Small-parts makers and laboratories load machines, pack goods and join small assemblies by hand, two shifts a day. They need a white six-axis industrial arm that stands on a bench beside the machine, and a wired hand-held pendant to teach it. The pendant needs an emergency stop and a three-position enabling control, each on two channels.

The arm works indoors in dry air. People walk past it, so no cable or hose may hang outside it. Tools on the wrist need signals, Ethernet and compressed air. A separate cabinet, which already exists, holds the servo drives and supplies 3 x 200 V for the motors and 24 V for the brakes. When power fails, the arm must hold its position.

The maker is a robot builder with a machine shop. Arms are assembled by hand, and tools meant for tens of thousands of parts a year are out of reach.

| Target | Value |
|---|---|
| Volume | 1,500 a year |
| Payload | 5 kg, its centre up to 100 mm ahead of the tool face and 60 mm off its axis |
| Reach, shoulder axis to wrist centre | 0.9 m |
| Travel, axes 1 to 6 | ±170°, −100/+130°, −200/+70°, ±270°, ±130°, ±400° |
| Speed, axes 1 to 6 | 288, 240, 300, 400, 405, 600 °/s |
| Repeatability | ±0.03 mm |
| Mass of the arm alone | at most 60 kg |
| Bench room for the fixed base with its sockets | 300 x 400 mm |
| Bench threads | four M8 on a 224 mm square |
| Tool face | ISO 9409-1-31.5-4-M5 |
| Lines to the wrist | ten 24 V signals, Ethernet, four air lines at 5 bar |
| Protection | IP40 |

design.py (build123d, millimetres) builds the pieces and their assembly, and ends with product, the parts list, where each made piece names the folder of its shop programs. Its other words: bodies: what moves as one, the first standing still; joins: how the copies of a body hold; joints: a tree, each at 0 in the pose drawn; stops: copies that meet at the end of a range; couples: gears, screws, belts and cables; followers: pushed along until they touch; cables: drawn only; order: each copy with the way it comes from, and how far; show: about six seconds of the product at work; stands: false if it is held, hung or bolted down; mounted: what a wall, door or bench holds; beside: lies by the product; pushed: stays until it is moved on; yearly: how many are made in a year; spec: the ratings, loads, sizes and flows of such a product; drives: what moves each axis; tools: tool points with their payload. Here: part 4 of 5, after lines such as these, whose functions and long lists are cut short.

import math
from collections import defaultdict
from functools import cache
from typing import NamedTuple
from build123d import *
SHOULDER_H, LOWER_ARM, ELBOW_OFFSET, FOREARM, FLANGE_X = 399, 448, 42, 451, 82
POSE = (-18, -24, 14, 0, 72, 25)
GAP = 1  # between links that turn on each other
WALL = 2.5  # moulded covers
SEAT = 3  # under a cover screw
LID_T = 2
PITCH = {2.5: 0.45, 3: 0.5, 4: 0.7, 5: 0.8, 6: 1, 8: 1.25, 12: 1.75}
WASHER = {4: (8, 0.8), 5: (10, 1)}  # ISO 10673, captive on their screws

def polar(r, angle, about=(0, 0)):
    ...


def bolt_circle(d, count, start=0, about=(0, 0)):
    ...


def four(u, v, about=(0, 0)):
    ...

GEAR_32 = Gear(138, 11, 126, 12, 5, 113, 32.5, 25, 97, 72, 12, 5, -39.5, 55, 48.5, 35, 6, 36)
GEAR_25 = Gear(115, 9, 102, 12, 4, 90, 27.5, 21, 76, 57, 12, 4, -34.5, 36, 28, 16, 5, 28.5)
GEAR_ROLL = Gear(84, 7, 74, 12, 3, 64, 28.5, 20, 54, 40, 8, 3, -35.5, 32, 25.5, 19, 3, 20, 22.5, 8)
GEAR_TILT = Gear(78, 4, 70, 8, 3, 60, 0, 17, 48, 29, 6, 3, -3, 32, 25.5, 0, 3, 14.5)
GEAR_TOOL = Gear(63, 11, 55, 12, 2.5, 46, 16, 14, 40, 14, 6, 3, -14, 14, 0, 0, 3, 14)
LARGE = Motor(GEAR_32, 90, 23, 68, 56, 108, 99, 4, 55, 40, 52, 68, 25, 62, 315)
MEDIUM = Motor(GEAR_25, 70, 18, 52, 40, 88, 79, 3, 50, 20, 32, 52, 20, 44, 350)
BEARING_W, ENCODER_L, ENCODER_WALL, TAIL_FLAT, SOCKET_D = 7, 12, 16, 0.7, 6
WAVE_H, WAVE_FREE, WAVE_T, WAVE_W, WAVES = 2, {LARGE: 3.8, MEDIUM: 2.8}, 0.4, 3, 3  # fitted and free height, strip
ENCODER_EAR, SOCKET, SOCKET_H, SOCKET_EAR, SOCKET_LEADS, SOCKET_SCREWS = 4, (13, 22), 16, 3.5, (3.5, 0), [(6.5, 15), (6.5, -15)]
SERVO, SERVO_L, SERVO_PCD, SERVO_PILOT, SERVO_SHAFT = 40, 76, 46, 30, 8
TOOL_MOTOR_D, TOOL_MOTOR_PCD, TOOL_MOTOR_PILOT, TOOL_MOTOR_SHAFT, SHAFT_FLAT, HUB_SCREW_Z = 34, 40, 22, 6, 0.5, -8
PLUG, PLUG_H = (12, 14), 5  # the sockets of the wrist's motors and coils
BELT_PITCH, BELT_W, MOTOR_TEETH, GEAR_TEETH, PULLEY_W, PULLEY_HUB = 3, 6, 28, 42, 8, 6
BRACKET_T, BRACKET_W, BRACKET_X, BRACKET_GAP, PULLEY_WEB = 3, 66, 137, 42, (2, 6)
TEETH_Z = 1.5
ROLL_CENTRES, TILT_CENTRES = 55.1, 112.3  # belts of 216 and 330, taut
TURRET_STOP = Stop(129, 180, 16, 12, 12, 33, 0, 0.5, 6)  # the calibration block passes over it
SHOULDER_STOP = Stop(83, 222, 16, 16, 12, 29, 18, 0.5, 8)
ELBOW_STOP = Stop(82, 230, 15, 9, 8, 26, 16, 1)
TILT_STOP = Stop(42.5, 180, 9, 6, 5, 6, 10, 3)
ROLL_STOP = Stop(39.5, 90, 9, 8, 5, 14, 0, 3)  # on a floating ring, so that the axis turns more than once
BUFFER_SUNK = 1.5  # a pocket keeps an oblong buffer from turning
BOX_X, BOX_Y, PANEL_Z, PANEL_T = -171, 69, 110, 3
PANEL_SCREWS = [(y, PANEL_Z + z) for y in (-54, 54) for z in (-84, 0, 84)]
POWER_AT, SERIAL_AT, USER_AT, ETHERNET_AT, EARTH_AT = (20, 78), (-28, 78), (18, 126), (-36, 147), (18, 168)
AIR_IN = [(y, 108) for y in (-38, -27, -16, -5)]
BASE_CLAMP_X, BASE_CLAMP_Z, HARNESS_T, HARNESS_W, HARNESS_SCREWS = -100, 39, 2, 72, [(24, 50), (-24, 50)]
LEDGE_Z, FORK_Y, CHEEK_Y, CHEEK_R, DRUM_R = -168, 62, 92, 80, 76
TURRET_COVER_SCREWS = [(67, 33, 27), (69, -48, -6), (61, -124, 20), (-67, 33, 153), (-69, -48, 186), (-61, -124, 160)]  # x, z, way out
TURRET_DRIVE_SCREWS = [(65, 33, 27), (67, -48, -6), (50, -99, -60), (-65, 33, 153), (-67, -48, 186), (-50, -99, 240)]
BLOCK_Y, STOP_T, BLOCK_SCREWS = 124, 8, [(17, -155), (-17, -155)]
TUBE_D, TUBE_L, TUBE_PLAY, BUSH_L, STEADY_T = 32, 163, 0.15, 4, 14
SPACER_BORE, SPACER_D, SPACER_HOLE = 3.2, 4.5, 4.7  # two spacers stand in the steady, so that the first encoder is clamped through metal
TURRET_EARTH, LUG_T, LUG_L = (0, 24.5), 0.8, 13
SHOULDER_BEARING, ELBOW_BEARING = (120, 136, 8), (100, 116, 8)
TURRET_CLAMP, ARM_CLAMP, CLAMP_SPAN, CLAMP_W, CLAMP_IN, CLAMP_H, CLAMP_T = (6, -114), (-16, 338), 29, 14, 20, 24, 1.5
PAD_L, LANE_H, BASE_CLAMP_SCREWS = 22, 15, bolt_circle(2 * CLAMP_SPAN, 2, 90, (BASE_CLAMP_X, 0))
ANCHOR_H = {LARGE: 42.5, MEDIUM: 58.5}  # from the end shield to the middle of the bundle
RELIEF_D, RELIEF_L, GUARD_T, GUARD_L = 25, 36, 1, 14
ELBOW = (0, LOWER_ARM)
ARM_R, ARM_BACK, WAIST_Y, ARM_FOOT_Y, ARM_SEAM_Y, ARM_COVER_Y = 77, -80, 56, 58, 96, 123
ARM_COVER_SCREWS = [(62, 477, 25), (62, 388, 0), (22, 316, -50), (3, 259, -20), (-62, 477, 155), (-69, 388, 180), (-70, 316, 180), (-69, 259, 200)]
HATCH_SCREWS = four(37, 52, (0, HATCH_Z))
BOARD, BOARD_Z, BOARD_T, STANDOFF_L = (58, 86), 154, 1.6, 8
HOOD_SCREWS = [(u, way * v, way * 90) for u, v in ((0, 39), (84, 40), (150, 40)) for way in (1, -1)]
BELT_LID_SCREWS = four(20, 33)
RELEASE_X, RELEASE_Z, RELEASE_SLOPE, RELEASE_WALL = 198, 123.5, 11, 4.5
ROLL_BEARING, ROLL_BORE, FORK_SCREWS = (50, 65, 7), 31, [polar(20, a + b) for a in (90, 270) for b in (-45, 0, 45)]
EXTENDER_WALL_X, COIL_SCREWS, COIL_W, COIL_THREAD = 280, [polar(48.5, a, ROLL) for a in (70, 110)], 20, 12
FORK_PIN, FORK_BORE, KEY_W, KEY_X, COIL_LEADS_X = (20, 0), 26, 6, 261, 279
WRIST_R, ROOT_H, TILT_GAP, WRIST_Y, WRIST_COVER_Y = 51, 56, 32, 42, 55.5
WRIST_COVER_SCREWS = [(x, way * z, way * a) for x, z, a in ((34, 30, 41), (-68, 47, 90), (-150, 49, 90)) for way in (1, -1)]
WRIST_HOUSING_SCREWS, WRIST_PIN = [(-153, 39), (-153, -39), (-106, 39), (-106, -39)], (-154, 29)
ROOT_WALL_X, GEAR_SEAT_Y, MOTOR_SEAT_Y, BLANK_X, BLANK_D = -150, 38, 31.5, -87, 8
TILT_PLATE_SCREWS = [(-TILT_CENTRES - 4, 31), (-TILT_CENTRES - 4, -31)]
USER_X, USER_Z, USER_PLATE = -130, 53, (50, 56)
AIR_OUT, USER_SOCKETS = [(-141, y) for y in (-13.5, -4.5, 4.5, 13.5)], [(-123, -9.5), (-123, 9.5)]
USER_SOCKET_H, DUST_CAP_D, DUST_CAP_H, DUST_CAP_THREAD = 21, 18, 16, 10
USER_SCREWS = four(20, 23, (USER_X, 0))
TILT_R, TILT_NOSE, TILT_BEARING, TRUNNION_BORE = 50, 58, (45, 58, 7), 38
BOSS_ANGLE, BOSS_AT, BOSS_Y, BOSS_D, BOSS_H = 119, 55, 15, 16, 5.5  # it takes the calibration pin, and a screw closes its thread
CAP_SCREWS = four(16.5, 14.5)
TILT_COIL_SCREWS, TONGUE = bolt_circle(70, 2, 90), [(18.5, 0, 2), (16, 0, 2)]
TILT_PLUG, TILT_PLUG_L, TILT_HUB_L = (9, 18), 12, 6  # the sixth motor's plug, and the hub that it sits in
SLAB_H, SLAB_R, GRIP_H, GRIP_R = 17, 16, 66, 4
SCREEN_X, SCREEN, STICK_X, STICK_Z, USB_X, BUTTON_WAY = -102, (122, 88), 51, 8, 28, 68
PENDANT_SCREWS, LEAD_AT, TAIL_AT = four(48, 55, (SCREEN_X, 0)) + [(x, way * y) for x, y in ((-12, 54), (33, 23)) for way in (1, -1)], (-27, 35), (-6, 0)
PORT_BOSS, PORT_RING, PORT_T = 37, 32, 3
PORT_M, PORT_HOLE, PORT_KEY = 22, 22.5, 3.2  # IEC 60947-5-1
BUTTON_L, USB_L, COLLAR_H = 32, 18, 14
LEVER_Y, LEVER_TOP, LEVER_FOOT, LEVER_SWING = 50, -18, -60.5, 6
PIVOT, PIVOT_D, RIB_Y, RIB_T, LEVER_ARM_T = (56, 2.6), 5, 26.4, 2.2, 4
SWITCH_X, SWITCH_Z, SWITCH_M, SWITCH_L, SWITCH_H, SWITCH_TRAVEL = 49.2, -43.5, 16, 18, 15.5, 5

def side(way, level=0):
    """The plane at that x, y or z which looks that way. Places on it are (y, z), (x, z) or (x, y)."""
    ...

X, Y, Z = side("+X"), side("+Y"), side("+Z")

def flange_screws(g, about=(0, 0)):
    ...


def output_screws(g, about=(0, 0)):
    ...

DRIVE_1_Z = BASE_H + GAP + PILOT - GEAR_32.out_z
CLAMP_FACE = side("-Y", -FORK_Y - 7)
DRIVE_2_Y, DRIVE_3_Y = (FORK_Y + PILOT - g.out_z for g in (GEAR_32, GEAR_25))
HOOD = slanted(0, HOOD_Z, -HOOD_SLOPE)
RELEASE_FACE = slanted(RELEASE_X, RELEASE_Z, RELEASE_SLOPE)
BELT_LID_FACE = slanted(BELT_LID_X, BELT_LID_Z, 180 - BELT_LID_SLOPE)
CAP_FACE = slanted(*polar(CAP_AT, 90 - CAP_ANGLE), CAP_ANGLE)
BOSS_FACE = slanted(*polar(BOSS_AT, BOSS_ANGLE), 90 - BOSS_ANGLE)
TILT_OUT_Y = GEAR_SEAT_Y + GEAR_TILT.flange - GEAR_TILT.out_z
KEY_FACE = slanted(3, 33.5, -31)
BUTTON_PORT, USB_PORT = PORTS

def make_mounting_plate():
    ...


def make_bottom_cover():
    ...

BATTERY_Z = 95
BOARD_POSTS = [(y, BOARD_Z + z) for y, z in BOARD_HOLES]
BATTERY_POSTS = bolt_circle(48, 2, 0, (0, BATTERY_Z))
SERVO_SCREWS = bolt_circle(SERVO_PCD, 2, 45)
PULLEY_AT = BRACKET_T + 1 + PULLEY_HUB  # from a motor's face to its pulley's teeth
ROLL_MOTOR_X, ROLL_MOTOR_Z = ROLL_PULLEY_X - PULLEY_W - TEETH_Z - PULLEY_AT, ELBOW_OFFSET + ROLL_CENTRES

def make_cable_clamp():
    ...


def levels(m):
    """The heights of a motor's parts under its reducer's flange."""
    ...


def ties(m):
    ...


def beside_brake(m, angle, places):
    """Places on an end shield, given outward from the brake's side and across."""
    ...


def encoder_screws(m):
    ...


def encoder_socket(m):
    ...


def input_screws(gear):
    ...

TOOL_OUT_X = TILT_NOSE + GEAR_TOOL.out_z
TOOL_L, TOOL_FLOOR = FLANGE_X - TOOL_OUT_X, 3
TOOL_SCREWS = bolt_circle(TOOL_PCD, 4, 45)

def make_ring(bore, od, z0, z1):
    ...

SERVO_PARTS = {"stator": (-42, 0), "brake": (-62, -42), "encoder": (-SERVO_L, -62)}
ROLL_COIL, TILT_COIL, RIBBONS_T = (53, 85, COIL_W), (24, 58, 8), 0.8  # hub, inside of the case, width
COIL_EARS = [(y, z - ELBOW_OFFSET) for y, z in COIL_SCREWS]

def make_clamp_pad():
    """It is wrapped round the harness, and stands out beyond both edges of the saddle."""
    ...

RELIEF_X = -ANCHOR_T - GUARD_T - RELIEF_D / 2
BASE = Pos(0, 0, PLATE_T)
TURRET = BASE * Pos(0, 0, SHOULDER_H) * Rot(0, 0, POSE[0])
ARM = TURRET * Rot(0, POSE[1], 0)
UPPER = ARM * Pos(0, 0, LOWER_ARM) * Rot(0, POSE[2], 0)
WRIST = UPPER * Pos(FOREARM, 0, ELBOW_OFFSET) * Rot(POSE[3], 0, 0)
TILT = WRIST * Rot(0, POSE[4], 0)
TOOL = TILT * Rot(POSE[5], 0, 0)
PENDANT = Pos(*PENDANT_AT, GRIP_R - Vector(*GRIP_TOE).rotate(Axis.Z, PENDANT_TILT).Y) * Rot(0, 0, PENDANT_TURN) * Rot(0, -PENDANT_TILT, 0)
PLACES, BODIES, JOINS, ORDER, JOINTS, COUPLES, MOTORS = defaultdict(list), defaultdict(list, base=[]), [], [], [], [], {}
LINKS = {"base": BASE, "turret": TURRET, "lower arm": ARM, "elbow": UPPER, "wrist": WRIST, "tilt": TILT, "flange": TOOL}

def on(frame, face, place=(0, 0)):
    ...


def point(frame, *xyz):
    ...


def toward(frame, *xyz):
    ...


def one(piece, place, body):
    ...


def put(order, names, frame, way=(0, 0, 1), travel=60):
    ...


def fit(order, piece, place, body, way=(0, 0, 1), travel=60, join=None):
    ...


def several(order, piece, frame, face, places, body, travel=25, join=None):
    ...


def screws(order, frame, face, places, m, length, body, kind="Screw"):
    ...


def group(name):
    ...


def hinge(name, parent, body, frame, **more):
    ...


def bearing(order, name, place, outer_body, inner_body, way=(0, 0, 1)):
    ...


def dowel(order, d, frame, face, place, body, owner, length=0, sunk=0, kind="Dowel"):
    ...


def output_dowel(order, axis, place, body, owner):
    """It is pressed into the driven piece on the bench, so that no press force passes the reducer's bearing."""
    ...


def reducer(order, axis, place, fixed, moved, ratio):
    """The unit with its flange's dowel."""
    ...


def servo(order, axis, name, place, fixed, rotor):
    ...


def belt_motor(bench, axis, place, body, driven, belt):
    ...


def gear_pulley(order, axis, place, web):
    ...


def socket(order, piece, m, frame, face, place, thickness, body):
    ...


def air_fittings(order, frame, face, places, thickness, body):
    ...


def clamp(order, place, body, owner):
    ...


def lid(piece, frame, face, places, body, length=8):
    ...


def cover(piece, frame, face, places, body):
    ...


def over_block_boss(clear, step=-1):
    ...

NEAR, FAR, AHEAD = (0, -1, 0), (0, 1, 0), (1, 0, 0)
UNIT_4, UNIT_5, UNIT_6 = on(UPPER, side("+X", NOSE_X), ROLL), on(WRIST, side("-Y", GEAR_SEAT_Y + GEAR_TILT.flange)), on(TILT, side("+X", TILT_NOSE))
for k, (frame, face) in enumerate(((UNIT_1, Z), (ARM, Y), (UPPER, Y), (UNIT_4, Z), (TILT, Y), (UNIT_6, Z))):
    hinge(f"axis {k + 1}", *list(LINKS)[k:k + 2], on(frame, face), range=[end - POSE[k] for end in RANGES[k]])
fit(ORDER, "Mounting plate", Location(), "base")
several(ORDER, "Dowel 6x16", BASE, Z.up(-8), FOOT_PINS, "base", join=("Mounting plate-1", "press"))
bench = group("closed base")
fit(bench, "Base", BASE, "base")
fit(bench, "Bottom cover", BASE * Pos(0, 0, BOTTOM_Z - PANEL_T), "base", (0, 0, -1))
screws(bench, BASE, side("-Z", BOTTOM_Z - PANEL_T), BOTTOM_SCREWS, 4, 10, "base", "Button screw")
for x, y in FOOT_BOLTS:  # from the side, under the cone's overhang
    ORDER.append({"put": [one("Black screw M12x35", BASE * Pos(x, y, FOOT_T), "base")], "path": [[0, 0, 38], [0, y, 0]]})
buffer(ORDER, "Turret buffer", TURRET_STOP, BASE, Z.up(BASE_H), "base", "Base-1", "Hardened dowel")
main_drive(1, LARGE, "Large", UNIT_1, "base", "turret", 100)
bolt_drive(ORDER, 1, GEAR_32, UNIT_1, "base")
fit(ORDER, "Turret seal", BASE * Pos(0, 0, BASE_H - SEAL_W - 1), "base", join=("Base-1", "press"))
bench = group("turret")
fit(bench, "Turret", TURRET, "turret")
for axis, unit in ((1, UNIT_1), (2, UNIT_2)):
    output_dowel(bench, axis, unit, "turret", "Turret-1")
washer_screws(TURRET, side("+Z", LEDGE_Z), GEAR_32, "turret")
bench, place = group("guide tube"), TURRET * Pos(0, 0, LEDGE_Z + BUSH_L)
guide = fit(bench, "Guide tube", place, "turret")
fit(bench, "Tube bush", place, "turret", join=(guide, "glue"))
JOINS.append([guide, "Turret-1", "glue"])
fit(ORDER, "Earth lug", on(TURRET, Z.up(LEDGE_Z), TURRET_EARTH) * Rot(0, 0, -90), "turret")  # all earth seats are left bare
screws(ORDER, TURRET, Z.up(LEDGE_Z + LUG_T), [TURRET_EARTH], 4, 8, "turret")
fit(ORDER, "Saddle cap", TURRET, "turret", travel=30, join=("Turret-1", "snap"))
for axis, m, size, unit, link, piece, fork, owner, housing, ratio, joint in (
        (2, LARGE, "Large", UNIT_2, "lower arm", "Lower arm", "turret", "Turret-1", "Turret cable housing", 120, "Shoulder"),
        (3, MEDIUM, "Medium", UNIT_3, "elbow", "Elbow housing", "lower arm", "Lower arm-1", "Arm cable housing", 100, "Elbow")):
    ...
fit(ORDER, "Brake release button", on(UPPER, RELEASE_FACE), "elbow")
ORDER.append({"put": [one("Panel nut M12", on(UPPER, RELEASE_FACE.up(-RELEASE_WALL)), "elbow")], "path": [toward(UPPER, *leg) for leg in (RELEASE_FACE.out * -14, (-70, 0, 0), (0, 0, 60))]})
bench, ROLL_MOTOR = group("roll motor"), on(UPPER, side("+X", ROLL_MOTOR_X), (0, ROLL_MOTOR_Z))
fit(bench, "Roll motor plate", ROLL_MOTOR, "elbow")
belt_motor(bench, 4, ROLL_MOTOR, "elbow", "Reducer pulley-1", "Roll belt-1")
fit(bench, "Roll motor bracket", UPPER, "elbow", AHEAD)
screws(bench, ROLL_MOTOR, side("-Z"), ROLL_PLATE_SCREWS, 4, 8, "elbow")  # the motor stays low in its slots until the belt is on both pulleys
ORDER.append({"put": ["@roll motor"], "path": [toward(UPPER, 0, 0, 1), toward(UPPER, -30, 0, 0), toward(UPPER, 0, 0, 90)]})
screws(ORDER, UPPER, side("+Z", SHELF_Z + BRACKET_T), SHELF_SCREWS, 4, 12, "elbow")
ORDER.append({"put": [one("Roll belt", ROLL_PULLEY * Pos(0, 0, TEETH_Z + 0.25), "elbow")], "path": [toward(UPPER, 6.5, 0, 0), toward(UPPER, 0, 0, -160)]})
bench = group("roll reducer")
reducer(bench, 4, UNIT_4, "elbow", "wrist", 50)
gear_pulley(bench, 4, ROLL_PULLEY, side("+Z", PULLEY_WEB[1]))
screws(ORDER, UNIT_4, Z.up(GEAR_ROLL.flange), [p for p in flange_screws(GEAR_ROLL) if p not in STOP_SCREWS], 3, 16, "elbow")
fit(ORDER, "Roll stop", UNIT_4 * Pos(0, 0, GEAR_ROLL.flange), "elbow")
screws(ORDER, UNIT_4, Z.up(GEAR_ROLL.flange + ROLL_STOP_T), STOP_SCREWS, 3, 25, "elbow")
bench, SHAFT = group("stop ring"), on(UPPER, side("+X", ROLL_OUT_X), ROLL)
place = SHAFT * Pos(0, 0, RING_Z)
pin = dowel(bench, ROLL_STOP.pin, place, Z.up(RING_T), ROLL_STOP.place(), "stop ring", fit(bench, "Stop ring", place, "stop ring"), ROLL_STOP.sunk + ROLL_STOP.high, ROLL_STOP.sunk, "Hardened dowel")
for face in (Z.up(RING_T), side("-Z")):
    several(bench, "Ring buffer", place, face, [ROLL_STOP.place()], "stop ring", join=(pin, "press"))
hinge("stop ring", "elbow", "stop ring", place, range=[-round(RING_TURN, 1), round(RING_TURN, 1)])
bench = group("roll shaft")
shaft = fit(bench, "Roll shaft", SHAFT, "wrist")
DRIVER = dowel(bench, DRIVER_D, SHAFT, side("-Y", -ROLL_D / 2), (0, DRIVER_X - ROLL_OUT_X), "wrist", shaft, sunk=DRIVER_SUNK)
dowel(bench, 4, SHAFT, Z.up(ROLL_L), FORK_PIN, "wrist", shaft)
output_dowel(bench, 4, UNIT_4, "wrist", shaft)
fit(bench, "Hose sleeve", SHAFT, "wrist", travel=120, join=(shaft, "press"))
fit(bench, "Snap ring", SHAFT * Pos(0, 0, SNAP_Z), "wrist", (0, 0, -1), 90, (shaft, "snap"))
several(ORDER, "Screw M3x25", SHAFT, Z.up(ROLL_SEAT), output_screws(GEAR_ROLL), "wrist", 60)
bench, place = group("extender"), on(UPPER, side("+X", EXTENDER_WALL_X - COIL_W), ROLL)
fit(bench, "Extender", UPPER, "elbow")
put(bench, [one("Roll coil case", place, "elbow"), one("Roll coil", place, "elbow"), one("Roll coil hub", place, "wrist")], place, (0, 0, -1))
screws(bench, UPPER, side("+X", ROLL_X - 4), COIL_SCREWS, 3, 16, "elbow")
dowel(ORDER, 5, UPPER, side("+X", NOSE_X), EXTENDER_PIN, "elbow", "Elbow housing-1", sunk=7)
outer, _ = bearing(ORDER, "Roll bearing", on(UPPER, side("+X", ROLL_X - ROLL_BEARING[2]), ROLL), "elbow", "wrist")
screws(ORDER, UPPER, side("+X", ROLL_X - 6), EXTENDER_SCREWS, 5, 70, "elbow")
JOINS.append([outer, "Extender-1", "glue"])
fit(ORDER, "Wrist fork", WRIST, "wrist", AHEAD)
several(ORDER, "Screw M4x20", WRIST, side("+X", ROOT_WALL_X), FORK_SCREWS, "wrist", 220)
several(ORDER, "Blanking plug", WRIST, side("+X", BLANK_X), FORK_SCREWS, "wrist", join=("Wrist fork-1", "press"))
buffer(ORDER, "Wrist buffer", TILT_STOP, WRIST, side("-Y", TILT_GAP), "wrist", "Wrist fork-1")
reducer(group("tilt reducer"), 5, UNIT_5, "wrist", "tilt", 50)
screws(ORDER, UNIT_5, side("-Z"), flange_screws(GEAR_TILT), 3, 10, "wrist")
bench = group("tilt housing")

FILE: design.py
output_dowel(bench, 5, UNIT_5, "tilt", fit(bench, "Tilt housing", TILT, "tilt"))
put(ORDER, ["@tilt housing"], TILT, NEAR, 90)
several(ORDER, "Screw M3x8", TILT, side("-Y", TILT_OUT_Y - 4), output_screws(GEAR_TILT), "tilt", 80)
bench = group("drive 6")  # the wave generator is fixed on the motor's shaft before it enters its reducer
servo(bench, 6, "Flange motor", UNIT_6 * Pos(0, 0, -GEAR_TOOL.depth), "tilt", "input 6")
put(bench, ["Reducer 6 wave generator-1"], UNIT_6)
several(bench, "Set screw M3x4", UNIT_6, side("+X", TOOL_MOTOR_SHAFT / 2 - SHAFT_FLAT + 4), [(0, HUB_SCREW_Z)], "input 6")
reducer(bench, 6, UNIT_6, "tilt", "flange", 50)
screws(bench, UNIT_6, side("-Z", -GEAR_TOOL.depth - 3), bolt_circle(TOOL_MOTOR_PCD, 4, 45), 2.5, 8, "tilt")
put(ORDER, ["@drive 6"], UNIT_6, travel=110)
screws(ORDER, UNIT_6, side("+Z", GEAR_TOOL.flange), flange_screws(GEAR_TOOL), 2.5, 16, "tilt")
bench = group("tool flange")
output_dowel(bench, 6, UNIT_6, "flange", fit(bench, "Tool flange", on(TOOL, side("+X", TOOL_OUT_X)), "flange"))
put(ORDER, ["@tool flange"], TOOL, AHEAD)
screws(ORDER, TOOL, side("+X", TOOL_OUT_X + TOOL_FLOOR), output_screws(GEAR_TOOL), 3, 8, "flange", "Black screw")
screws(ORDER, TOOL, side("+X", FLANGE_X), TOOL_SCREWS, 5, 8, "flange", "Black screw")
bench, USER_FACE = group("user plate"), side("+Z", USER_Z + LID_T)  # its leads and hoses are connected through the fork's open sides, before the fifth motor fills them
fit(bench, "User plate", WRIST * Pos(0, 0, USER_Z), "wrist")
air_fittings(bench, WRIST, USER_FACE, AIR_OUT, LID_T, "wrist")
for piece, at in zip(("User Ethernet socket", "User socket"), USER_SOCKETS):
    socket(bench, piece, 12, WRIST, USER_FACE, at, LID_T, "wrist")
put(ORDER, ["@user plate"], WRIST)
screws(ORDER, WRIST, USER_FACE, USER_SCREWS, 3, 8, "wrist", "Button screw")
several(ORDER, "Socket cap", WRIST, USER_FACE.up(USER_SOCKET_H), USER_SOCKETS, "wrist")
TILT_PULLEY = on(WRIST, side("-Y", MOTOR_SEAT_Y + PULLEY_AT + PULLEY_W + TEETH_Z))
bench, TILT_MOTOR = group("tilt motor"), on(WRIST, side("+Y", MOTOR_SEAT_Y), (-TILT_CENTRES, 0))
fit(bench, "Tilt motor plate", TILT_MOTOR, "wrist")
belt_motor(bench, 5, TILT_MOTOR, "wrist", "Reducer pulley-2", "Tilt belt-1")
put(ORDER, ["@tilt motor"], WRIST, FAR, 100)
screws(ORDER, WRIST, side("+Y", MOTOR_SEAT_Y + BRACKET_T), TILT_PLATE_SCREWS, 4, 8, "wrist")
fit(ORDER, "Tilt belt", TILT_PULLEY * Pos(0, 0, TEETH_Z + 0.25) * Rot(0, 0, 180), "wrist", (0, 0, -1))
gear_pulley(ORDER, 5, TILT_PULLEY, side("-Z", PULLEY_WEB[0]))
outer, _ = bearing(ORDER, "Tilt bearing", on(WRIST, side("-Y", -TILT_GAP - GAP)), "wrist", "tilt")
dowel(ORDER, 5, WRIST, side("-Y", -TILT_GAP), WRIST_PIN, "wrist", "Wrist fork-1", sunk=7)
JOINS.append([outer, fit(ORDER, "Wrist cable housing", WRIST, "wrist", NEAR), "glue"])
screws(ORDER, WRIST, side("-Y", 5 - WRIST_Y), WRIST_HOUSING_SCREWS, 4, 12, "wrist")
# The sixth motor's leads reach out through the trunnion. They are plugged in with the cassette in hand, and their slack curls over and under the motor as it goes home.
bench, place, hub_place = group("tilt coil"), on(WRIST, side("-Y", -WRIST_Y)), on(TILT, side("-Y", -WRIST_Y))
*_, hub = put(bench, [one("Tilt coil case", place, "wrist"), one("Tilt coil", place, "wrist"), one("Tilt coil hub", hub_place, "tilt")], place)
fit(bench, "Flange motor plug", hub_place, "tilt", (0, 0, -1), 15, (hub, "press"))
put(ORDER, ["@tilt coil"], place)
screws(ORDER, place, side("+Z", SEAT), TILT_COIL_SCREWS, 3, 8, "wrist")

# Connectors, board and covers
bench, PANEL = group("connector plate"), side("-X", BOX_X - PANEL_T)
fit(bench, "Connector plate", on(BASE, side("+X", BOX_X - PANEL_T)), "base")
for piece, m, at in (("Power socket", 32, POWER_AT), ("Signal socket", 20, SERIAL_AT), ("Signal socket", 20, USER_AT), ("Ethernet socket", 12, ETHERNET_AT)):
    socket(bench, piece, m, BASE, PANEL, at, PANEL_T, "base")
air_fittings(bench, BASE, PANEL, AIR_IN, PANEL_T, "base")
screws(bench, BASE, PANEL, [EARTH_AT], 4, 10, "base", "Button screw")  # earth stud; the plate's back and its seat on the base are left bare
fit(bench, "Earth lug", on(BASE, X.up(BOX_X), EARTH_AT), "base")
fit(bench, "Lock nut", on(BASE, X.up(BOX_X + LUG_T), EARTH_AT), "base")
bracket = fit(bench, "Harness bracket", BASE * Rot(0, 0, 180), "base", (-1, 0, 0))
screws(bench, BASE, PANEL, HARNESS_SCREWS, 4, 12, "base", "Button screw")
several(bench, "Lock nut", BASE, X.up(BOX_X + HARNESS_T), HARNESS_SCREWS, "base")
clamp(bench, BASE * Pos(BASE_CLAMP_X, 0, BASE_CLAMP_Z) * Rot(0, 0, 90), "base", bracket)  # it is closed outside the base, on the slack of the loop
screws(bench, BASE, side("-Z", BASE_CLAMP_Z - HARNESS_T), BASE_CLAMP_SCREWS, 4, 10, "base", "Button screw")
several(bench, "Lock nut", BASE, Z.up(BASE_CLAMP_Z + CLAMP_T), BASE_CLAMP_SCREWS, "base")
put(ORDER, ["@connector plate"], BASE, PANEL.out, 110)
screws(ORDER, BASE, PANEL, PANEL_SCREWS, 4, 10, "base", "Button screw")
bench, HATCH_FACE = group("board hatch"), side("+X", ARM_BACK - LID_T)
BOARD_FACE = HATCH_FACE.up(STANDOFF_L)
hatch = fit(bench, "Board hatch", on(ARM, HATCH_FACE), "lower arm")
JOINS += [[post, hatch, "press"] for post in put(bench, [one("Standoff", on(ARM, HATCH_FACE, p), "lower arm") for p in BOARD_POSTS + BATTERY_POSTS], ARM, (-1, 0, 0))]
fit(bench, "Feedback board", on(ARM, BOARD_FACE, (0, BOARD_Z)), "lower arm")
fit(bench, "Battery", on(ARM, BOARD_FACE, (0, BATTERY_Z)), "lower arm")
screws(bench, ARM, BOARD_FACE.up(BOARD_T), BOARD_POSTS + BATTERY_POSTS, 3, 6, "lower arm", "Button screw")
put(ORDER, ["@board hatch"], ARM, (-1, 0, 0))
screws(ORDER, ARM, side("-X", ARM_BACK - LID_T), HATCH_SCREWS, 3, 8, "lower arm", "Button screw")
cover("Turret cable cover", TURRET, side("-Y", -CHEEK_Y), TURRET_COVER_SCREWS, "turret")
over_block_boss(1.5, -2)
cover("Turret drive cover", TURRET, side("+Y", CHEEK_Y), TURRET_DRIVE_SCREWS, "turret")
cover("Arm cable cover", ARM, side("-Y", -ARM_SEAM_Y), ARM_COVER_SCREWS, "lower arm")
cover("Arm drive cover", ARM, side("+Y", CHEEK_Y), ARM_COVER_SCREWS, "lower arm")
cover("Elbow cover", UPPER, HOOD, HOOD_SCREWS, "elbow")
for turn in (0, 180):
    cover("Wrist cover", WRIST * Rot(turn, 0, 0), side("+Y", WRIST_Y), WRIST_COVER_SCREWS, "wrist")
lid("Belt lid", UPPER, BELT_LID_FACE, BELT_LID_SCREWS, "elbow")
lid("Tilt cap", TILT, CAP_FACE, CAP_SCREWS, "tilt", 6)
screws(ORDER, TILT, BOSS_FACE, [(0, BOSS_Y)], 5, 6, "tilt", "Button screw")
fit(ORDER, "Calibration block", on(TURRET, side("-Y", -BLOCK_Y)), "turret")
screws(ORDER, TURRET, side("-Y", -BLOCK_Y - STOP_T), BLOCK_SCREWS, 8, 20, "turret")

bench = group("pendant top")
top = fit(bench, "Pendant top", PENDANT, "base")
fit(bench, "Display", PENDANT, "base", (0, 0, -1), join=(top, "glue"))
fit(bench, "Keypad", on(PENDANT, KEY_FACE), "base", join=(top, "glue"))
socket(bench, "Joystick", 12, PENDANT, side("+Z", STICK_Z), (STICK_X, 0), WALL, "base")
bench = group("pendant")
fit(bench, "Pendant bottom", PENDANT, "base")
socket(bench, "Lead socket", 12, PENDANT, side("-Z", -SLAB_H), LEAD_AT, WALL, "base")
bench.append({"put": [one("Enabling lever", PENDANT, "lever")], "path": [toward(PENDANT, -4.5, 0, 0), toward(PENDANT, 0, 0, 90)]})
SWITCH_FACE = X._replace(origin=Vector(SWITCH_X + 0.1, 0, SWITCH_Z))

for parts, face, way, m, thickness, length in (
        ({"Enabling switch": "base", "Enabling plunger": "plunger"}, SWITCH_FACE, Z.out, SWITCH_M, WALL + 0.2, SWITCH_L),
        ({"Emergency stop": "base", "Emergency stop head": "base"}, BUTTON_PORT, BUTTON_PORT.out, PORT_M, PORT_T, BUTTON_L),
        ({"USB socket": "base"}, USB_PORT, USB_PORT.out, PORT_M, PORT_T, USB_L)):
    put(bench, [one(piece, on(PENDANT, face), body) for piece, body in parts.items()], PENDANT, way, 80)
    bench.append({"put": [one(f"Panel nut M{m}", on(PENDANT, face.up(-thickness)), "base")], "path": [toward(PENDANT, *face.out * (2 - length)), toward(PENDANT, 0, 0, 80)]})
hinge("enabling lever", "base", "lever", on(PENDANT, Y, PIVOT), range=[0, LEVER_SWING], holds_by=["Enabling plunger-1", "Enabling lever-1"])
JOINTS.append({"name": "enabling switch", "type": "slide", "on": "base", "moves": "plunger", "at": point(PENDANT, *SWITCH_FACE.origin), "axis": toward(PENDANT, -1, 0, 0), "range": [0, SWITCH_TRAVEL]})
put(bench, ["@pendant top"], PENDANT)
several(bench, "Pendant screw", PENDANT, side("-Z", -WALL), PENDANT_SCREWS, "base", 80)
put(ORDER, ["@pendant"], BASE, (0, -1, 0.3), 150)

# ---- Harness. Each line keeps its place in the band and in the bundle through the gates of the arm.
class Strand(NamedTuple):
    """A cable or hose of the harness."""
    d: float
    finish: str
    flat: tuple  # its place in the band
    packed: tuple  # and in the round bundle
    drops: tuple  # the angles at which it enters the shoulder's drum and the elbow's

    def gathered(self, share):
        """Its place on the way from the band to the bundle."""
        return [a + share * (u - a) for a, u in zip(self.flat, self.packed)]


POWER, SIGNAL, AIR, USER, EARTH = "orange rubber", "green rubber", "blue plastic", "grey rubber", "#9ac020 rubber"
POWER_D, WRIST_POWER_D, SIGNAL_D, EARTH_D, HOSE_D = 7, 4.5, 3, 3, 4
MOTOR_2 = Strand(POWER_D, POWER, (-13.5, -2.3), (-7.4, 0), (180,))
MOTOR_3 = Strand(POWER_D, POWER, (-6.2, -2.3), (-3.3, -6.6), (183,))
MOTORS_5_6 = Strand(POWER_D, POWER, (1.1, -2.3), (0.2, 0.5), (167, 127))
MOTOR_4 = Strand(6, POWER, (7.9, -2.3), (3.3, -7.2), (152, 142))
USER_LINE = Strand(5, USER, (13.8, -2.3), (7.6, -3.6), (143, 111))
EARTH_LINE = Strand(EARTH_D, EARTH, (-15.2, 3.7), (-7.9, 5.1), (130, 73))
ENCODERS_1_3 = Strand(SIGNAL_D, SIGNAL, (-11.8, 3.7), (-5.8, 7.4), (138,))
SERIAL = Strand(4, SIGNAL, (-8, 3.7), (-3.8, 4.4), (125, 94))
ETHERNET = Strand(4, USER, (-3.6, 3.7), (-1.8, 8.7), (119, 87))
HOSES = [Strand(HOSE_D, AIR, (a, 3.7), *more) for a, *more in ((0.8, (1.2, 6), (111, 78)), (5.2, (5.1, 7.3), (106, 50)), (9.6, (5.8, 0.6), (100, 71)), (14, (7.8, 4.2), (95, 64)))]
ENCODER_4 = SERIAL._replace(d=SIGNAL_D)  # above the board, the encoders take the places that have come free
ENCODER_5, ENCODER_6 = (Strand(SIGNAL_D, SIGNAL, (a, -2.3), (u, 0), (0, drop)) for a, u, drop in ((-15.2, -9.1, 81), (-11.8, -5.7, 101)))
BEND_R, LOOSE = 22, 60  # where the harness is laid, and where it hangs free
LOOPS = {LARGE: (-20, 30, -112, 285), MEDIUM: (-25, 45, -111, 325)}  # angle, radius and y at which a joint's coil begins, and its length
CABLES = []


def cable(d, finish, *corners, bend=0):
    """A cable round the corners (body, x, y, z), each in its link's frame, bent at four diameters where there is room. A fifth number is a corner's own radius."""
    spots = [(LINKS.get(c[0], PENDANT) * Pos(*c[1:4])).position for c in corners]
    legs = [b - a for a, b in zip(spots, spots[1:])]
    ways = [leg.normalized() for leg in legs]
    wants = [0, *((*c, bend or 4 * d)[4] * math.tan(math.radians(a.get_angle(b)) / 2) + 0.2 for c, a, b in zip(corners[1:], ways, ways[1:])), 0]
    shares = [1, *(min(1, (leg.length - 0.6) / (a + b + 0.01)) for leg, a, b in zip(legs, wants, wants[1:])), 1]
    cuts = [want * min(a, b) for want, a, b in zip(wants, shares, shares[1:])]
    bodies = [c[0] if c[0] in LINKS else "base" for c in corners]
    through = [[bodies[k + end], [round(v, 3) for v in spots[k + end] + way * cuts[k + end] * (1 - 2 * end)], [round(v, 4) for v in way]] for k, way in enumerate(ways) for end in (0, 1)]
    CABLES.append({"d": d, "finish": finish, "through": through})


def lay(s, *corners):
    cable(s.d, s.finish, *corners, bend=BEND_R)


def fan(body, r, y, angle):
    x, z = polar(r, angle)
    return body, x, y, z


def by_brake(body, m, angle, out, across, y):
    u, v = beside_brake(m, angle, [(out, across)])[0]
    return body, u, y, -v


def from_panel(s, at, depth=14):
    a, b = s.flat
    return [("base", BOX_X - PANEL_T + depth, *at), ("base", -147, *at), *(("base", BASE_CLAMP_X + dx, a, BASE_CLAMP_Z + LANE_H + b) for dx in (-26, 26))]


def to_turret(s):
    """A slack loop lies on the base's floor, so that axis 1 twists the lines over 0.6 m."""
    (a, b), (u, v) = s.flat, s.packed
    loop = [("base", *polar(r - a, angle), z + b) for r, angle, z in ((56, 245, 16), (58, 295, 28), (60, 349, 24))]
    return [*loop, ("base", 31, 62 - 3.1 * a, 24 + b), ("base", *Vector(u, v).rotate(Axis.Z, POSE[0]) + Vector(0, 0, 28 + v)), ("turret", u, v, -145 + v)]


def through_saddle(body, at, s):
    a, b = s.flat
    return [(body, at[0] + a, CLAMP_FACE.origin.Y - LANE_H + b, at[1] + way * (PAD_L / 2 + 7)) for way in (-1, 1)]


def to_shoulder(s):
    (body, x, y, _), above = through_saddle("turret", TURRET_CLAMP, s)
    return [*to_turret(s), (body, x, y, -151 + s.flat[1]), above]


def joint_loop(s, m, fork, link, turn, seat_y, about=(0, 0), count=10):
    """Under the cover the bundle makes one open coil round the axis, which winds and unwinds like a torsion spring, and enters its sleeve straight."""
    (start, reach, top, length), end = LOOPS[m], 720 - m.way - turn
    r, mouth, low = length / math.radians(end - start), RELIEF_L / 2, seat_y + levels(m).shield - ANCHOR_H[m]
    first, last = Vector(*polar(reach - r, start, about)), Vector(*polar(mouth, end - 90, polar(m.brake / 2 + 0.5 - RELIEF_X - r, end, about)))
    half, corners = math.radians(end - start) / count / 2, []
    for t in ((k + 0.5) / count for k in range(count - 1)):
        sunk = math.sin(math.pi * t / 2) ** 2
        u, v = s.gathered(0.6 + 0.4 * sunk)
        x, z = polar((r + u) / math.cos(half), start + (end - start) * t, tuple(first + (last - first) * t))
        corners.append((fork, x, top + (low - top) * sunk + v, z, LOOSE))
    u, v = s.packed
    return [*corners, (*by_brake(link, m, m.way, u - RELIEF_X, mouth + (r + u) * math.tan(half), low + v), LOOSE), by_brake(link, m, m.way, u - RELIEF_X, -mouth - 10 - u / 4, low + v)]


def shoulder_loop(s):
    u, v = s.gathered(0.3)
    return [("turret", 20 + 1.7 * u, -110 + 1.5 * v, -61), *joint_loop(s, LARGE, "turret", "lower arm", POSE[1], DRIVE_2_Y)]


def elbow_loop(s):
    u, v = s.gathered(0.3)
    return [("lower arm", 7 + 1.7 * u, -111 + 1.2 * v, 385 - 0.2 * u), *joint_loop(s, MEDIUM, "lower arm", "elbow", POSE[2], DRIVE_3_Y, ELBOW)]


def past_motor(angle, row):
    """Between the motor and the cable cheek's spigot into the drum, and round into the waist."""
    return [fan("lower arm", r, y, angle + by) for r, y, by in ((43, -62, -22), (67, -34, 0), (57, -7, -19), (86, 8 + 5.1 * row, 42 - 0.5 * angle))]


def round_shoulder(s):
    (u, v), drop = s.packed, s.drops[0]
    return [fan("lower arm", 63 + 2.0 * u, v - 90, drop - 38)] * (drop > 142)


def to_waist(s):
    a, b = s.flat
    return [*shoulder_loop(s), *round_shoulder(s), *past_motor(s.drops[0], b), ("lower arm", a - 34, b, 138)]


def to_elbow(s):
    a, b = s.flat
    return [("lower arm", a - 34, b, 222 + 1.5 * b), ("lower arm", a - 34, b - 84, 259 + 0.7 * b), *through_saddle("lower arm", ARM_CLAMP, s)]


def to_forearm(s):
    (u, v), drop = s.packed, s.drops[1]
    ring = [fan("elbow", 41 + 1.7 * u, -85 + 1.5 * v, 75)] * (drop > 110)
    return [*elbow_loop(s), *ring, fan("elbow", 27 + 0.8 * u, -71 + 1.0 * u, drop + 9), fan("elbow", 65, -11 - 1.7 * u, 0.8 * drop - 16)]


def at_motor(body, m, seat_y, out):
    """The last corners before a main motor's power socket."""
    return [by_brake(body, m, m.way - 180, SOCKET[0] / 2, SOCKET[1] / 2 + across, seat_y + levels(m).shield - 11) for across in (out, 0)]


def from_encoder(body, m, seat_y, out):
    return [(body, 0, seat_y + levels(m).end - y, -encoder_socket(m)[1]) for y in (3, out)]


def at_lug(body, at):
    """The tail of the earth lug under a saddle's screw."""
    return body, at[0] - CLAMP_SPAN, CLAMP_FACE.origin.Y - CLAMP_T - LUG_T - EARTH_D / 2, at[1] - LUG_L


def from_lug(body, at):
    (_, x, y, z), above = through_saddle(body, at, EARTH_LINE)
    return [at_lug(body, at), (body, x - 28, y + 5, z - 13), (body, x, y, z - 11), above]


BOARD_PLUGS = {"serial": (-13, -28), "battery": (14, -28), 1: (-19, -14), 2: (19, -14), 3: (-19, 10), 4: (19, 10), 5: (-19, 28), 6: (19, 28)}


def at_board(plug, out=32):
    y, z = BOARD_PLUGS[plug]
    return [("lower arm", ARM_BACK + x, y, BOARD_Z + z) for x in (12, out)]


Z_1, SOCKET_1, ENCODER_1 = levels(LARGE), beside_brake(LARGE, LARGE.way - 180, [(SOCKET[0] / 2, 0)])[0], encoder_socket(LARGE)
POWER_WAYS = [polar(11, a, POWER_AT) for a in (18, 80, 164, 217, 257, 317)]
STUD_TAIL, TURRET_TAIL = ("base", BOX_X + LUG_T, EARTH_AT[0], EARTH_AT[1] - LUG_L), ("turret", TURRET_EARTH[0] - LUG_L, TURRET_EARTH[1], LEDGE_Z + LUG_T)
SERVICE_LOOP = [("base", *p) for p in ((-68, 30, 80), (-68, 36, 140), (-126, 44, 140), (-126, 48, 72))]  # the first motor stays plugged in while the connector plate is out
cable(POWER_D, POWER, ("base", BOX_X - PANEL_T + 14, *POWER_WAYS[0]), *SERVICE_LOOP, ("base", *SOCKET_1, 72), ("base", *SOCKET_1, DRIVE_1_Z + Z_1.shield - SOCKET_H))
cable(EARTH_D, EARTH, STUD_TAIL, ("base", -140, 36, 150), ("base", -140, 32, 90), ("base", BOX_X - PANEL_T + 14, *POWER_WAYS[1]))
lay(EARTH_LINE, STUD_TAIL, ("base", -133, -3, 150), *from_panel(EARTH_LINE, EARTH_AT)[2:], *to_turret(EARTH_LINE), ("turret", -13, 28, -142), TURRET_TAIL)
cable(EARTH_D, EARTH, TURRET_TAIL, ("turret", -24, 17, -154), ("turret", -22, -76, -149), at_lug("turret", TURRET_CLAMP))
lay(EARTH_LINE, *from_lug("turret", TURRET_CLAMP), *to_waist(EARTH_LINE), *to_elbow(EARTH_LINE)[:2], at_lug("lower arm", ARM_CLAMP))
for k, finish in enumerate(("red rubber", "black rubber")):
    x, z = RELEASE_FACE.at(h=-13).X + 2 - 4 * k, 92 + 3 * k
    cable(1.2, finish, *(("elbow", *p) for p in ((x, 3, RELEASE_Z - 13), (x, 14, 102), (x, 36, z), *((ROLL_MOTOR_X - SERVO_L - PLUG_H / 2, y, z) for y in (36, PLUG[0] / 2)))))
lay(ENCODERS_1_3, ("base", *ENCODER_1, DRIVE_1_Z + Z_1.end - 3), ("base", *ENCODER_1, 65), *to_shoulder(ENCODERS_1_3)[1:], *to_waist(ENCODERS_1_3)[:-1], *at_board(1, 45)[::-1])
lay(SERIAL, *from_panel(SERIAL, SERIAL_AT), *to_shoulder(SERIAL), *to_waist(SERIAL)[:-1], *at_board("serial", 50)[::-1])
lay(MOTOR_2, *from_panel(MOTOR_2, POWER_WAYS[2]), *to_shoulder(MOTOR_2), *shoulder_loop(MOTOR_2), *round_shoulder(MOTOR_2), fan("lower arm", 41, -78, 163), *at_motor("lower arm", LARGE, DRIVE_2_Y, 18))
cable(SIGNAL_D, SIGNAL, *from_encoder("lower arm", LARGE, DRIVE_2_Y, 19), fan("lower arm", 33, -82, 151), *past_motor(173, 6), *at_board(2)[::-1])
lay(MOTOR_3, *from_panel(MOTOR_3, POWER_WAYS[3]), *to_shoulder(MOTOR_3), *to_waist(MOTOR_3), *to_elbow(MOTOR_3), *elbow_loop(MOTOR_3),
    fan("elbow", 39, -100, 93), fan("elbow", 39, -61, 129), *at_motor("elbow", MEDIUM, DRIVE_3_Y, 18))
lay(ENCODERS_1_3, *at_board(3, 38), *to_elbow(ENCODERS_1_3), *elbow_loop(ENCODERS_1_3), fan("elbow", 36, -84, 80), *from_encoder("elbow", MEDIUM, DRIVE_3_Y, 16)[::-1])
for s, start, y in ((MOTOR_4, [*from_panel(MOTOR_4, POWER_WAYS[5]), *to_shoulder(MOTOR_4), *to_waist(MOTOR_4)], 2), (ENCODER_4, at_board(4, 36), -3.5)):
    lay(s, *start, *to_elbow(s), *to_forearm(s), ("elbow", 53, y, ROLL_MOTOR_Z), ("elbow", ROLL_MOTOR_X - SERVO_L - PLUG_H, y, ROLL_MOTOR_Z))
for s, start, z, y in (  # they run along the forearm's wall, one over the other, and side by side over the reducer
        *((s, [*from_panel(s, at), *to_shoulder(s), *to_waist(s), *to_elbow(s)], *more) for s, at, *more in ((MOTORS_5_6, POWER_WAYS[4], 97, -14.5), (USER_LINE, USER_AT, 86, -8), (ETHERNET, ETHERNET_AT, 71, 4.5))),
        (ENCODER_5, [*at_board(5, 26), *to_elbow(ENCODER_5)], 77, 0.5), (ENCODER_6, [*at_board(6, 30), *to_elbow(ENCODER_6)], 81, -3.2), (EARTH_LINE, from_lug("lower arm", ARM_CLAMP), 66, 9)):
    way = [(68, -27, z - 1), (129, -37, z), (178, -37, z), (207, y - 8, 99), (238, y, 94), (EXTENDER_WALL_X - COIL_W - PLUG_H, y, 90.5)]
    lay(s, *start, *to_forearm(s), *(("elbow", *p) for p in way))
for s, inlet, outlet, (y, z) in zip(HOSES, AIR_IN, AIR_OUT, bolt_circle(1.5 * HOSE_D, 4, 135)):
    lay(s, *from_panel(s, inlet, 13), *to_shoulder(s), *to_waist(s), *to_elbow(s), *to_forearm(s), ("elbow", 64, y - 13, 46 + z), ("elbow", 125, y, ELBOW_OFFSET + z),
        ("wrist", -168, y, z), ("wrist", -137 - 1.6 * z, 6 + y + 0.4 * outlet[1], z, 3 * HOSE_D), ("wrist", *outlet, 29, 3 * HOSE_D), ("wrist", *outlet, USER_Z + LID_T - 13))
TILT_SOCKET_X, TILT_COIL_X = -TILT_CENTRES - PLUG[0] / 2, -TILT_COIL[1] / 2 - 2 - PLUG_H
for d, finish, angle, turn_x, way in (
        (WRIST_POWER_D, POWER, 252, -136, [(-143, -48, -17), (-80, -49, -15), (-56, -46, -4), (TILT_COIL_X, -46, -4)]),
        (SIGNAL_D, SIGNAL, 221, -138, [(-139, -49, -12), (-80, -49, -10), (-56, -46, 3), (TILT_COIL_X, -46, 3)]),
        (WRIST_POWER_D, POWER, 194, -137, [(-143, -53, -3), (TILT_SOCKET_X, -47.2, -3)]),
        (SIGNAL_D, SIGNAL, 169, -137, [(-141, -48, 3), (TILT_SOCKET_X, -47.2, 3)]),
        (ETHERNET.d, USER, 144, -140, [(-133, -12, 22), (*USER_SOCKETS[0], 33)]),
        (USER_LINE.d, USER, 101, -147, [(-130, 6, 24), (*USER_SOCKETS[1], 33)])):
    at = polar(9.5, angle)
    cable(d, finish, *(("wrist", *p) for p in ((COIL_LEADS_X - FOREARM, *at), (turn_x, *at), *way)), bend=3 * d)
for d, finish, way in ((WRIST_POWER_D, POWER, 1), (SIGNAL_D, SIGNAL, -1)):
    x, y = TILT_NOSE - GEAR_TOOL.depth - SERVO_L + 7, -(TOOL_MOTOR_D + PLUG_H) / 2
    curl = [(x, y, 5), (x, y, 22), (-25, 11, 22), (4, 11, 22), (1, -12, 20), (0, -21, 5), (0, TILT_PLUG_L - WRIST_Y, 5)]
    cable(d, finish, *(("tilt", u, v, way * w) for u, v, w in curl))
for y in (13, 15):
    cable(1.5, "red rubber", ("lower arm", ARM_BACK + 23, y, BATTERY_Z), ("lower arm", ARM_BACK + 31, y, BATTERY_Z), *((b, x, y, z) for b, x, _, z in at_board("battery")[::-1]))


def wire(d, finish, *corners):
    cable(d, finish + " rubber", *(("pendant", *p) for p in corners))


def at_lead(pole, z):
    at = polar(3.8, 36 * pole, LEAD_AT) if pole else LEAD_AT
    return (*at, z), (*at, 11 - SLAB_H)


def at_display(y):
    return [(SCREEN_X + SCREEN[0] / 2 + out, y, 8) for out in (14, 3)]


# Both channels of the emergency stop and of the enabling switch run straight to the lead's socket, two wires each
for k, (u, v) in enumerate(four(3, 3)):
    wire(1.3, "yellow", *(BUTTON_PORT.at(u, v, -BUTTON_L - out) for out in (0, 8)), *at_lead(1 + k, 2 + 1.5 * k))
    wire(1.3, "blue", *(SWITCH_FACE.at(u, v, -SWITCH_L - out) for out in (0, 9 - v)), (18 + v, 14 + u, -8 - v), (-8, 28 + u, 2 + 1.5 * k), *at_lead(10 - k, 2 + 1.5 * k))
# 24 V and the four-core data line lie in a loop under the screen, so that they are plugged in with the shells apart
for d, finish, pole, z, x, out, back in ((1.3, "red", 5, -1, -77, 36, 12), (1.3, "black", 6, -1, -74, 33, 15), (2.5, "green", 0, 1.5, -81, 39, 8)):
    edge = at_display(back)
    wire(d, finish, *at_lead(pole, z)[::-1], (x, out, -1), (x, back, -11), (edge[0][0], back, -11), *edge)
wire(3, "grey", (STICK_X - 5, 0, STICK_Z - 18), (24, 0, STICK_Z - 18), *at_display(-12))  # joystick, five cores
wire(3, "grey", *(USB_PORT.at(h=-USB_L - out) for out in (0, 22)), *at_display(-36))  # USB, four cores
wire(2.5, "grey", (*TAIL_AT, KEY_FACE.at((TAIL_AT[0] - KEY_FACE.origin.X) / KEY_FACE.u.X).Z), (*TAIL_AT, 8), *at_display(0))


# ---- Pieces
def made(name, material, finish):
    return {name: {"folder": name.lower().replace(" ", "_"), "material": material, "finish": finish}}


def bought(what, finish, grams, material="steel", **more):
    return {"bought": what, "finish": finish, "material": material, "grams": grams, **more}


def threads(places, m, z0, z1, male=False, pitch=None):
    return [{"male": male, "d": m, "pitch": pitch or PITCH[m], "from": [*p, z0], "to": [*p, z1]} for p in places]


def panel_thread(m):
    return threads([(0, 0)], m, 0, -8, True, 1)


WHITE, PIECES = "#eceeee paint", {}
TORQUES = ((137, 333), (178, 459), (67, 157), (16, 34), (11, 23), (5.4, 16))  # rated and peak, at each joint
HUB_THREAD = [{"male": False, "d": 3, "pitch": PITCH[3], "from": [GEAR_TOOL.in_d / 2, 0, HUB_SCREW_Z], "to": [TOOL_MOTOR_SHAFT / 2 - SHAFT_FLAT, 0, HUB_SCREW_Z]}]
for names, material, finish in (
        ("Base, Turret, Turret cable housing, Lower arm, Arm cable housing, Elbow housing, Extender, Wrist fork, Wrist cable housing, Tilt housing", "aluminium A356", WHITE),
        ("Saddle cap, Turret cable cover, Turret drive cover, Arm cable cover, Arm drive cover, Elbow cover, Wrist cover", "PC-ABS", "#eceeee plastic"),
        ("Pendant top, Pendant bottom", "PC-ABS", "#4a4c4f plastic"),
        ("Enabling lever", "PC-ABS", "black plastic"),
        ("Belt lid, Tilt cap, Board hatch", "aluminium 5052-H32", WHITE),
        ("Connector plate, Bottom cover, User plate", "steel DC01", WHITE),
        ("Roll motor bracket, Roll motor plate, Tilt motor plate, Cable clamp, Harness bracket, Harness anchor, Elbow anchor, Zero mark", "steel DC01", "zinc steel"),
        ("Calibration block", "structural steel S355", "zinc steel"),
        ("Roll stop, Stop ring", "structural steel S355", "blackened steel"),
        ("Mounting plate, Large motor housing, Medium motor housing, Large end shield, Medium end shield, Motor pulley, Reducer pulley, Hose sleeve", "aluminium 6061-T6", "aluminium"),
        ("Large rotor shaft, Medium rotor shaft, Roll shaft, Tool flange", "steel C45", "blackened steel"),
        ("Guide tube", "stainless steel 304", "stainless steel"),
        ("Tube steady", "acetal (POM)", "white plastic"),
        ("Feedback board", "FR4", "green")):
    for name in names.split(", "):
        PIECES |= made(name, material, finish)
for axis, g, what, grams, rear in (
        (1, GEAR_32, "hollow unit 32, 100 to 1, bore 35, tilting moment 580 N m, with motor face, made to order", (2750, 950, 450), threads(ties(LARGE), 4, -GEAR_32.depth, 8 - GEAR_32.depth)),
        (2, GEAR_32, "high-torque hollow unit 32, 120 to 1, bore 35, tilting moment 580 N m, with motor face, made to order", (2750, 950, 450), threads(ties(LARGE), 4, -GEAR_32.depth, 8 - GEAR_32.depth)),
        (3, GEAR_25, "hollow unit 25, 100 to 1, bore 16, with motor face, made to order", (1430, 480, 230), threads(ties(MEDIUM), 3, -GEAR_25.depth, 8 - GEAR_25.depth)),
        (4, GEAR_ROLL, "hollow unit 17, 50 to 1, bore 19, with eight output threads, made to order", (680, 200, 120), []),
        (5, GEAR_TILT, "flat unit 17, 50 to 1, made to order", (210, 130, 45), []),
        (6, GEAR_TOOL, "unit 14, 50 to 1, with motor face, made to order", (300, 105, 20), threads(bolt_circle(TOOL_MOTOR_PCD, 4, 45), 2.5, -GEAR_TOOL.depth, 7 - GEAR_TOOL.depth))):
    what = f"strain wave reducer with crossed roller bearing, {TORQUES[axis - 1][1]} N m peak, {TORQUES[axis - 1][0]} rated, {what}"
    PIECES[f"Reducer {axis} housing"] = bought(what, "blackened steel" if axis == 6 else "grey steel", grams[0], "alloy steel", threads=rear)
    PIECES[f"Reducer {axis} output"] = bought(what, "blackened steel" if axis == 6 else "bright steel", grams[1], "bearing steel", threads=threads(output_screws(g), g.out_m, g.out_z, g.out_z - 2.4 * g.out_m))
    PIECES[f"Reducer {axis} wave generator"] = bought(what, "bright steel", grams[2], "alloy steel", threads=threads(input_screws(g), 3, g.in_z, g.in_z + 5.5) if g.in_pcd else HUB_THREAD)
for name, m, torque, holding, grams in (("Large", LARGE, 2.4, 4, (310, 180, 205, 410, 27, 70, 28)), ("Medium", MEDIUM, 1.25, 1.7, (150, 105, 105, 230, 22, 45, 18))):
    z, motor = levels(m), f"frameless torque motor {m.od} x {m.stack}, bore {m.hub}, {torque} N m"
    brake, encoder = f"slim spring-applied holding brake {holding} N m, 24 V, bore {m.tail}, {m.brake} x {m.brake_l}, made to order", f"hollow multi-turn encoder 17 bit, 5 V, bore {m.tail}"
    PIECES |= {
        f"{name} stator": bought(motor, "steel", grams[0], "laminated silicon steel"), f"{name} windings": bought(motor, "copper", grams[1], "copper, potted"),
        f"{name} rotor": bought(motor, "nickel", grams[2], "steel ring with neodymium magnets"),
        f"{name} brake": bought(brake, "zinc steel", grams[3], threads=threads(encoder_screws(m), 3, z.brake, z.brake + 8)), f"{name} brake disc": bought(brake, "black", grams[4]),
        f"{name} wave spring": bought(f"wave washer for a {m.bearing} bearing, {WAVE_FREE[m]} free, {WAVE_H} fitted", "blackened steel", round(m.bearing / 36, 1), "spring steel", flexible=True),
        f"{name} encoder": bought(encoder, "black plastic", grams[5], "aluminium"), f"{name} encoder ring": bought(encoder, "steel", grams[6])}
for name, what, grams in (("Wrist motor", "short AC servomotor 100 W, 0.32 N m, 40 square x 76, with 24 V brake, encoder and sockets, made to order", (300, 140, 45, 95)), ("Flange motor", "short AC servomotor 50 W, 0.16 N m, 34 round x 76, with 24 V brake, encoder and sockets, made to order", (170, 80, 30, 80))):
    for part, finish, weight in zip((*SERVO_PARTS, "rotor"), ("black paint", "grey steel", "red plastic", "bright steel"), grams):
        PIECES[f"{name} {part}"] = bought(what, finish, weight)
PIECES["Wrist motor stator"]["threads"] = threads(SERVO_SCREWS, 4, 0, -8)
BEARINGS = {"Large rotor": (LARGE.tail, LARGE.bearing, BEARING_W), "Medium rotor": (MEDIUM.tail, MEDIUM.bearing, BEARING_W), "Shoulder": SHOULDER_BEARING, "Elbow": ELBOW_BEARING, "Roll": ROLL_BEARING, "Tilt": TILT_BEARING}
for (name, size), grams in zip(BEARINGS.items(), (33, 18, 150, 130, 52, 40)):
    for ring, share in (("inner", 0.35), ("outer", 0.65)):
        PIECES[f"{name} bearing {ring} ring"] = bought("sealed thin-section ball bearing {} x {} x {}".format(*size), "bright steel", round(grams * share), "bearing steel")
for name, ways, turn, grams in (("Roll", "10 ways 250 V 3 A, earth 1.5 mm2, 28 ways 30 V 1 A", 600, (40, 55, 16)), ("Tilt", "3 ways 250 V 3 A, earth 0.75 mm2, 8 ways 30 V 1 A", 300, (12, 6, 10))):
    for part, finish, weight in zip((" case", "", " hub"), ("black plastic", "#c8781e plastic", "white plastic"), grams):
        PIECES[f"{name} coil{part}"] = bought(f"clock-spring flat cable cassette with sockets, {turn} degrees, separate ribbons: {ways}, made to order", finish, weight, "PBT" if part else "polyimide and copper")
PIECES["Roll coil case"]["threads"] = threads(COIL_EARS, 3, COIL_W, COIL_W - COIL_THREAD)

for name in PLACES:
    kind, _, size = name.rpartition(" ")
    if kind in ("Screw", "Black screw", "Button screw", "Set screw", "Dowel"):
        standard = {"Button screw": "ISO7380", "Set screw": "ISO4026", "Dowel": "ISO2338"}.get(kind, "ISO4762")
        PIECES[name] = {"bought": f"{standard} {size}", "finish": "blackened steel" if kind == "Black screw" else "zinc steel"}
    if kind in ("Hardened dowel", "Tapped dowel"):
        d, length = map(int, size.split("x"))
        standard, more = ("8735", {"threads": threads([(0, 0)], 5, length, length - d)}) if kind == "Tapped dowel" else ("8734", {})
        PIECES[name] = bought(f"hardened and ground dowel pin ISO {standard} {size}, m6, 60 HRC", "bright steel", round(d * d * length / 162), "bearing steel 100Cr6", **more)
    if kind == "Washer screw":
        m, length = map(int, size[1:].split("x"))
        PIECES[name] = bought(f"socket cap screw with captive washer ISO 10644 {size}, class 12.9, black oxide", "blackened steel", round(m * m / 5, 1), threads=threads([(0, 0)], m, -WASHER[m][1], -length, True))
    if kind == "Panel nut":
        d = int(size[1:])
        pitch = min(PITCH.get(d, 1), 1)
        PIECES[name] = bought(f"panel nut {size}x{pitch}", "nickel", round(max(d * d / 100, 0.6), 1), "brass", threads=threads([(0, 0)], d, 0, -3, pitch=pitch))
PIECES |= {
    "Turret seal": bought("radial shaft seal 200 x 216 x 7, NBR", "black rubber", 35, "rubber NBR"),
    **{name: bought(f"polyurethane sleeve 95 Shore A, {s.d} x {s.pin} x {s.high}", "light grey plastic", round((s.d ** 2 - s.pin ** 2) * s.high / 1050, 1), "polyurethane rubber")
       for name, s in (("Stop buffer", ELBOW_STOP), ("Ring buffer", ROLL_STOP), ("Wrist buffer", TILT_STOP))},
    **{name: bought(f"cast polyurethane buffer 95 Shore A, {s.d + 2 * s.drawn} x {s.d} x {s.high + BUFFER_SUNK}, bore {s.pin}, made to order", "light grey plastic", grams, "polyurethane rubber")
       for name, s, grams in (("Turret buffer", TURRET_STOP, 6), ("Shoulder buffer", SHOULDER_STOP, 7))},
    "Snap ring": bought("snap ring without lugs (circlip) SW 60 for shafts", "blackened steel", 5, "spring steel", flexible=True),
    "Bend relief": bought("slit cable bend relief sleeve with bell mouths, 22 x 25 x 36", "black rubber", 5, "rubber NBR"),
    "Edge guard": bought("push-on flat end cap for 26 x 2 strip", "black rubber", 1, "rubber NBR"),
    "Flange motor plug": bought("keyed crimp plug with friction lock, 12 poles, 250 V 3 A", "white plastic", 2, "PA6"),
    "Cable tie": bought("cable tie 4.8 x 200, heat stabilised", "black plastic", 0.8, "PA6", flexible=True),
    "Roll belt": bought("timing belt HTD 3M, 6 wide, endless, 216 long, 72 teeth", "black rubber", 3, "rubber", flexible=True),
    "Tilt belt": bought("timing belt HTD 3M, 6 wide, endless, 330 long, 110 teeth", "black rubber", 4.5, "rubber", flexible=True),
    "Motor socket": bought("keyed and latched motor and brake socket with flange, 6 poles, 400 V 20 A", "black plastic", 9, "PBT"),
    "Power socket": bought("round motor power socket M32, 26 poles, 250 V 16 A", "nickel", 95, "brass", threads=panel_thread(32)),
    "Signal socket": bought("round signal socket M20, 12 poles, with codable insert", "nickel", 35, "brass", threads=panel_thread(20)),  # feedback and user lines are coded differently
    "Ethernet socket": bought("Ethernet coupler M12, 8 poles", "black plastic", 15, "PA6", threads=panel_thread(12)),
    **{name: bought(what, "nickel", 14, "brass", threads=panel_thread(12) + threads([(0, 0)], 12, USER_SOCKET_H - DUST_CAP_THREAD - 2, USER_SOCKET_H, True, 1))
       for name, what in (("User socket", "round signal socket M12, 12 poles"), ("User Ethernet socket", "round Ethernet socket M12, 8 poles, X-coded, IEC 61076-2-109"))},
    "Socket cap": bought("screw-on protective cap M12x1", "nickel", 8, "aluminium", threads=threads([(0, 0)], 12, -DUST_CAP_THREAD, 0, pitch=1)),
    "Brake release button": bought("panel push button M12, 24 V 3 A", "black plastic", 4, "PA6", threads=panel_thread(12)),
    "Air fitting": bought("bulkhead push-in fitting M5 for 4 mm hose, barbed behind", "nickel", 3, "brass", threads=threads([(0, 0)], 5, 0, -7, True)),
    "Blanking plug": bought("push-in blanking plug for an 8 mm hole, silicone", "white rubber", 0.3, "silicone"),
    "Lead socket": bought("round pendant socket M12, 17 poles", "black plastic", 9, "brass", threads=panel_thread(12)),
    "Clamp pad": bought("self-adhesive cellular rubber tape, 22 wide", "black rubber", 3, "foam"),
    "Steady spacer": bought(f"plain round spacer for M3, {SPACER_D} x {SPACER_BORE} x {STEADY_T}", "stainless steel", 0.9, "stainless steel 304"),
    "Tube bush": bought("cable protection end bush for 32 mm tube", "black plastic", 1.5, "PA6"),
    "Earth lug": bought("toothed ring terminal M4 for the protective earth", "tin", 0.7, "copper"),
    "Lock nut": {"bought": "ISO10511 M4"},
    "Standoff": {"bought": "STANDOFF M3x8"},
    "Battery": bought("primary lithium battery pack 3.6 V 1.2 Ah with fuse and lugs", "blue plastic", 16, "ABS"),
    "Display": bought("touch screen 6 inch with its computer board, 24 V 8 W", "#1c2630 plastic", 380, "glass"),
    "Keypad": bought("self-adhesive membrane keypad, 12 keys", "#2c2e31 plastic", 6, "PET"),
    "Joystick": bought("three-axis joystick, M12 bush with three locating pegs", "black plastic", 60, "PA6", threads=panel_thread(12)),
    **{name: bought("three-position enabling switch 16 mm, off-on-off, two channels, spring return", "black plastic", grams, "PA6", **more)
       for name, grams, more in (("Enabling switch", 8, {"threads": panel_thread(SWITCH_M)}), ("Enabling plunger", 1, {}))},
    "USB socket": bought("keyed round USB panel socket 22", "black plastic", 12, "PA6", threads=panel_thread(PORT_M)),
    "Emergency stop": bought("keyed emergency stop button 22, twist to reset, two break contacts", "#e0b050 plastic", 25, "PA6", threads=panel_thread(PORT_M)),
    "Emergency stop head": bought("keyed emergency stop button 22, twist to reset, two break contacts", "red plastic", 8, "PA6"),
    "Pendant screw": {"bought": "TAPPING 2.9x9.5"},
}
MASS = 54000 + 3600 + 1000


def copies(piece, shape):
    return [place * shape for place in PLACES[piece]]


def move(seconds, *angles):
    return {"move": {f"axis {k + 1}": angle - POSE[k] for k, angle in enumerate(angles)}, "seconds": seconds}


if __name__ == "__main__":
    assembly = Compound(children=[
        *copies("Mounting plate", make_mounting_plate()),  # Mounting plate
        *copies("Dowel 6x16", make_ring(0, 6, 0, 16)),  # Dowel 6x16
        *copies("Bottom cover", make_bottom_cover()),  # Bottom cover
        *copies("Clamp pad", make_clamp_pad()),  # Clamp pad
        *copies("Cable clamp", make_cable_clamp()),  # Cable clamp
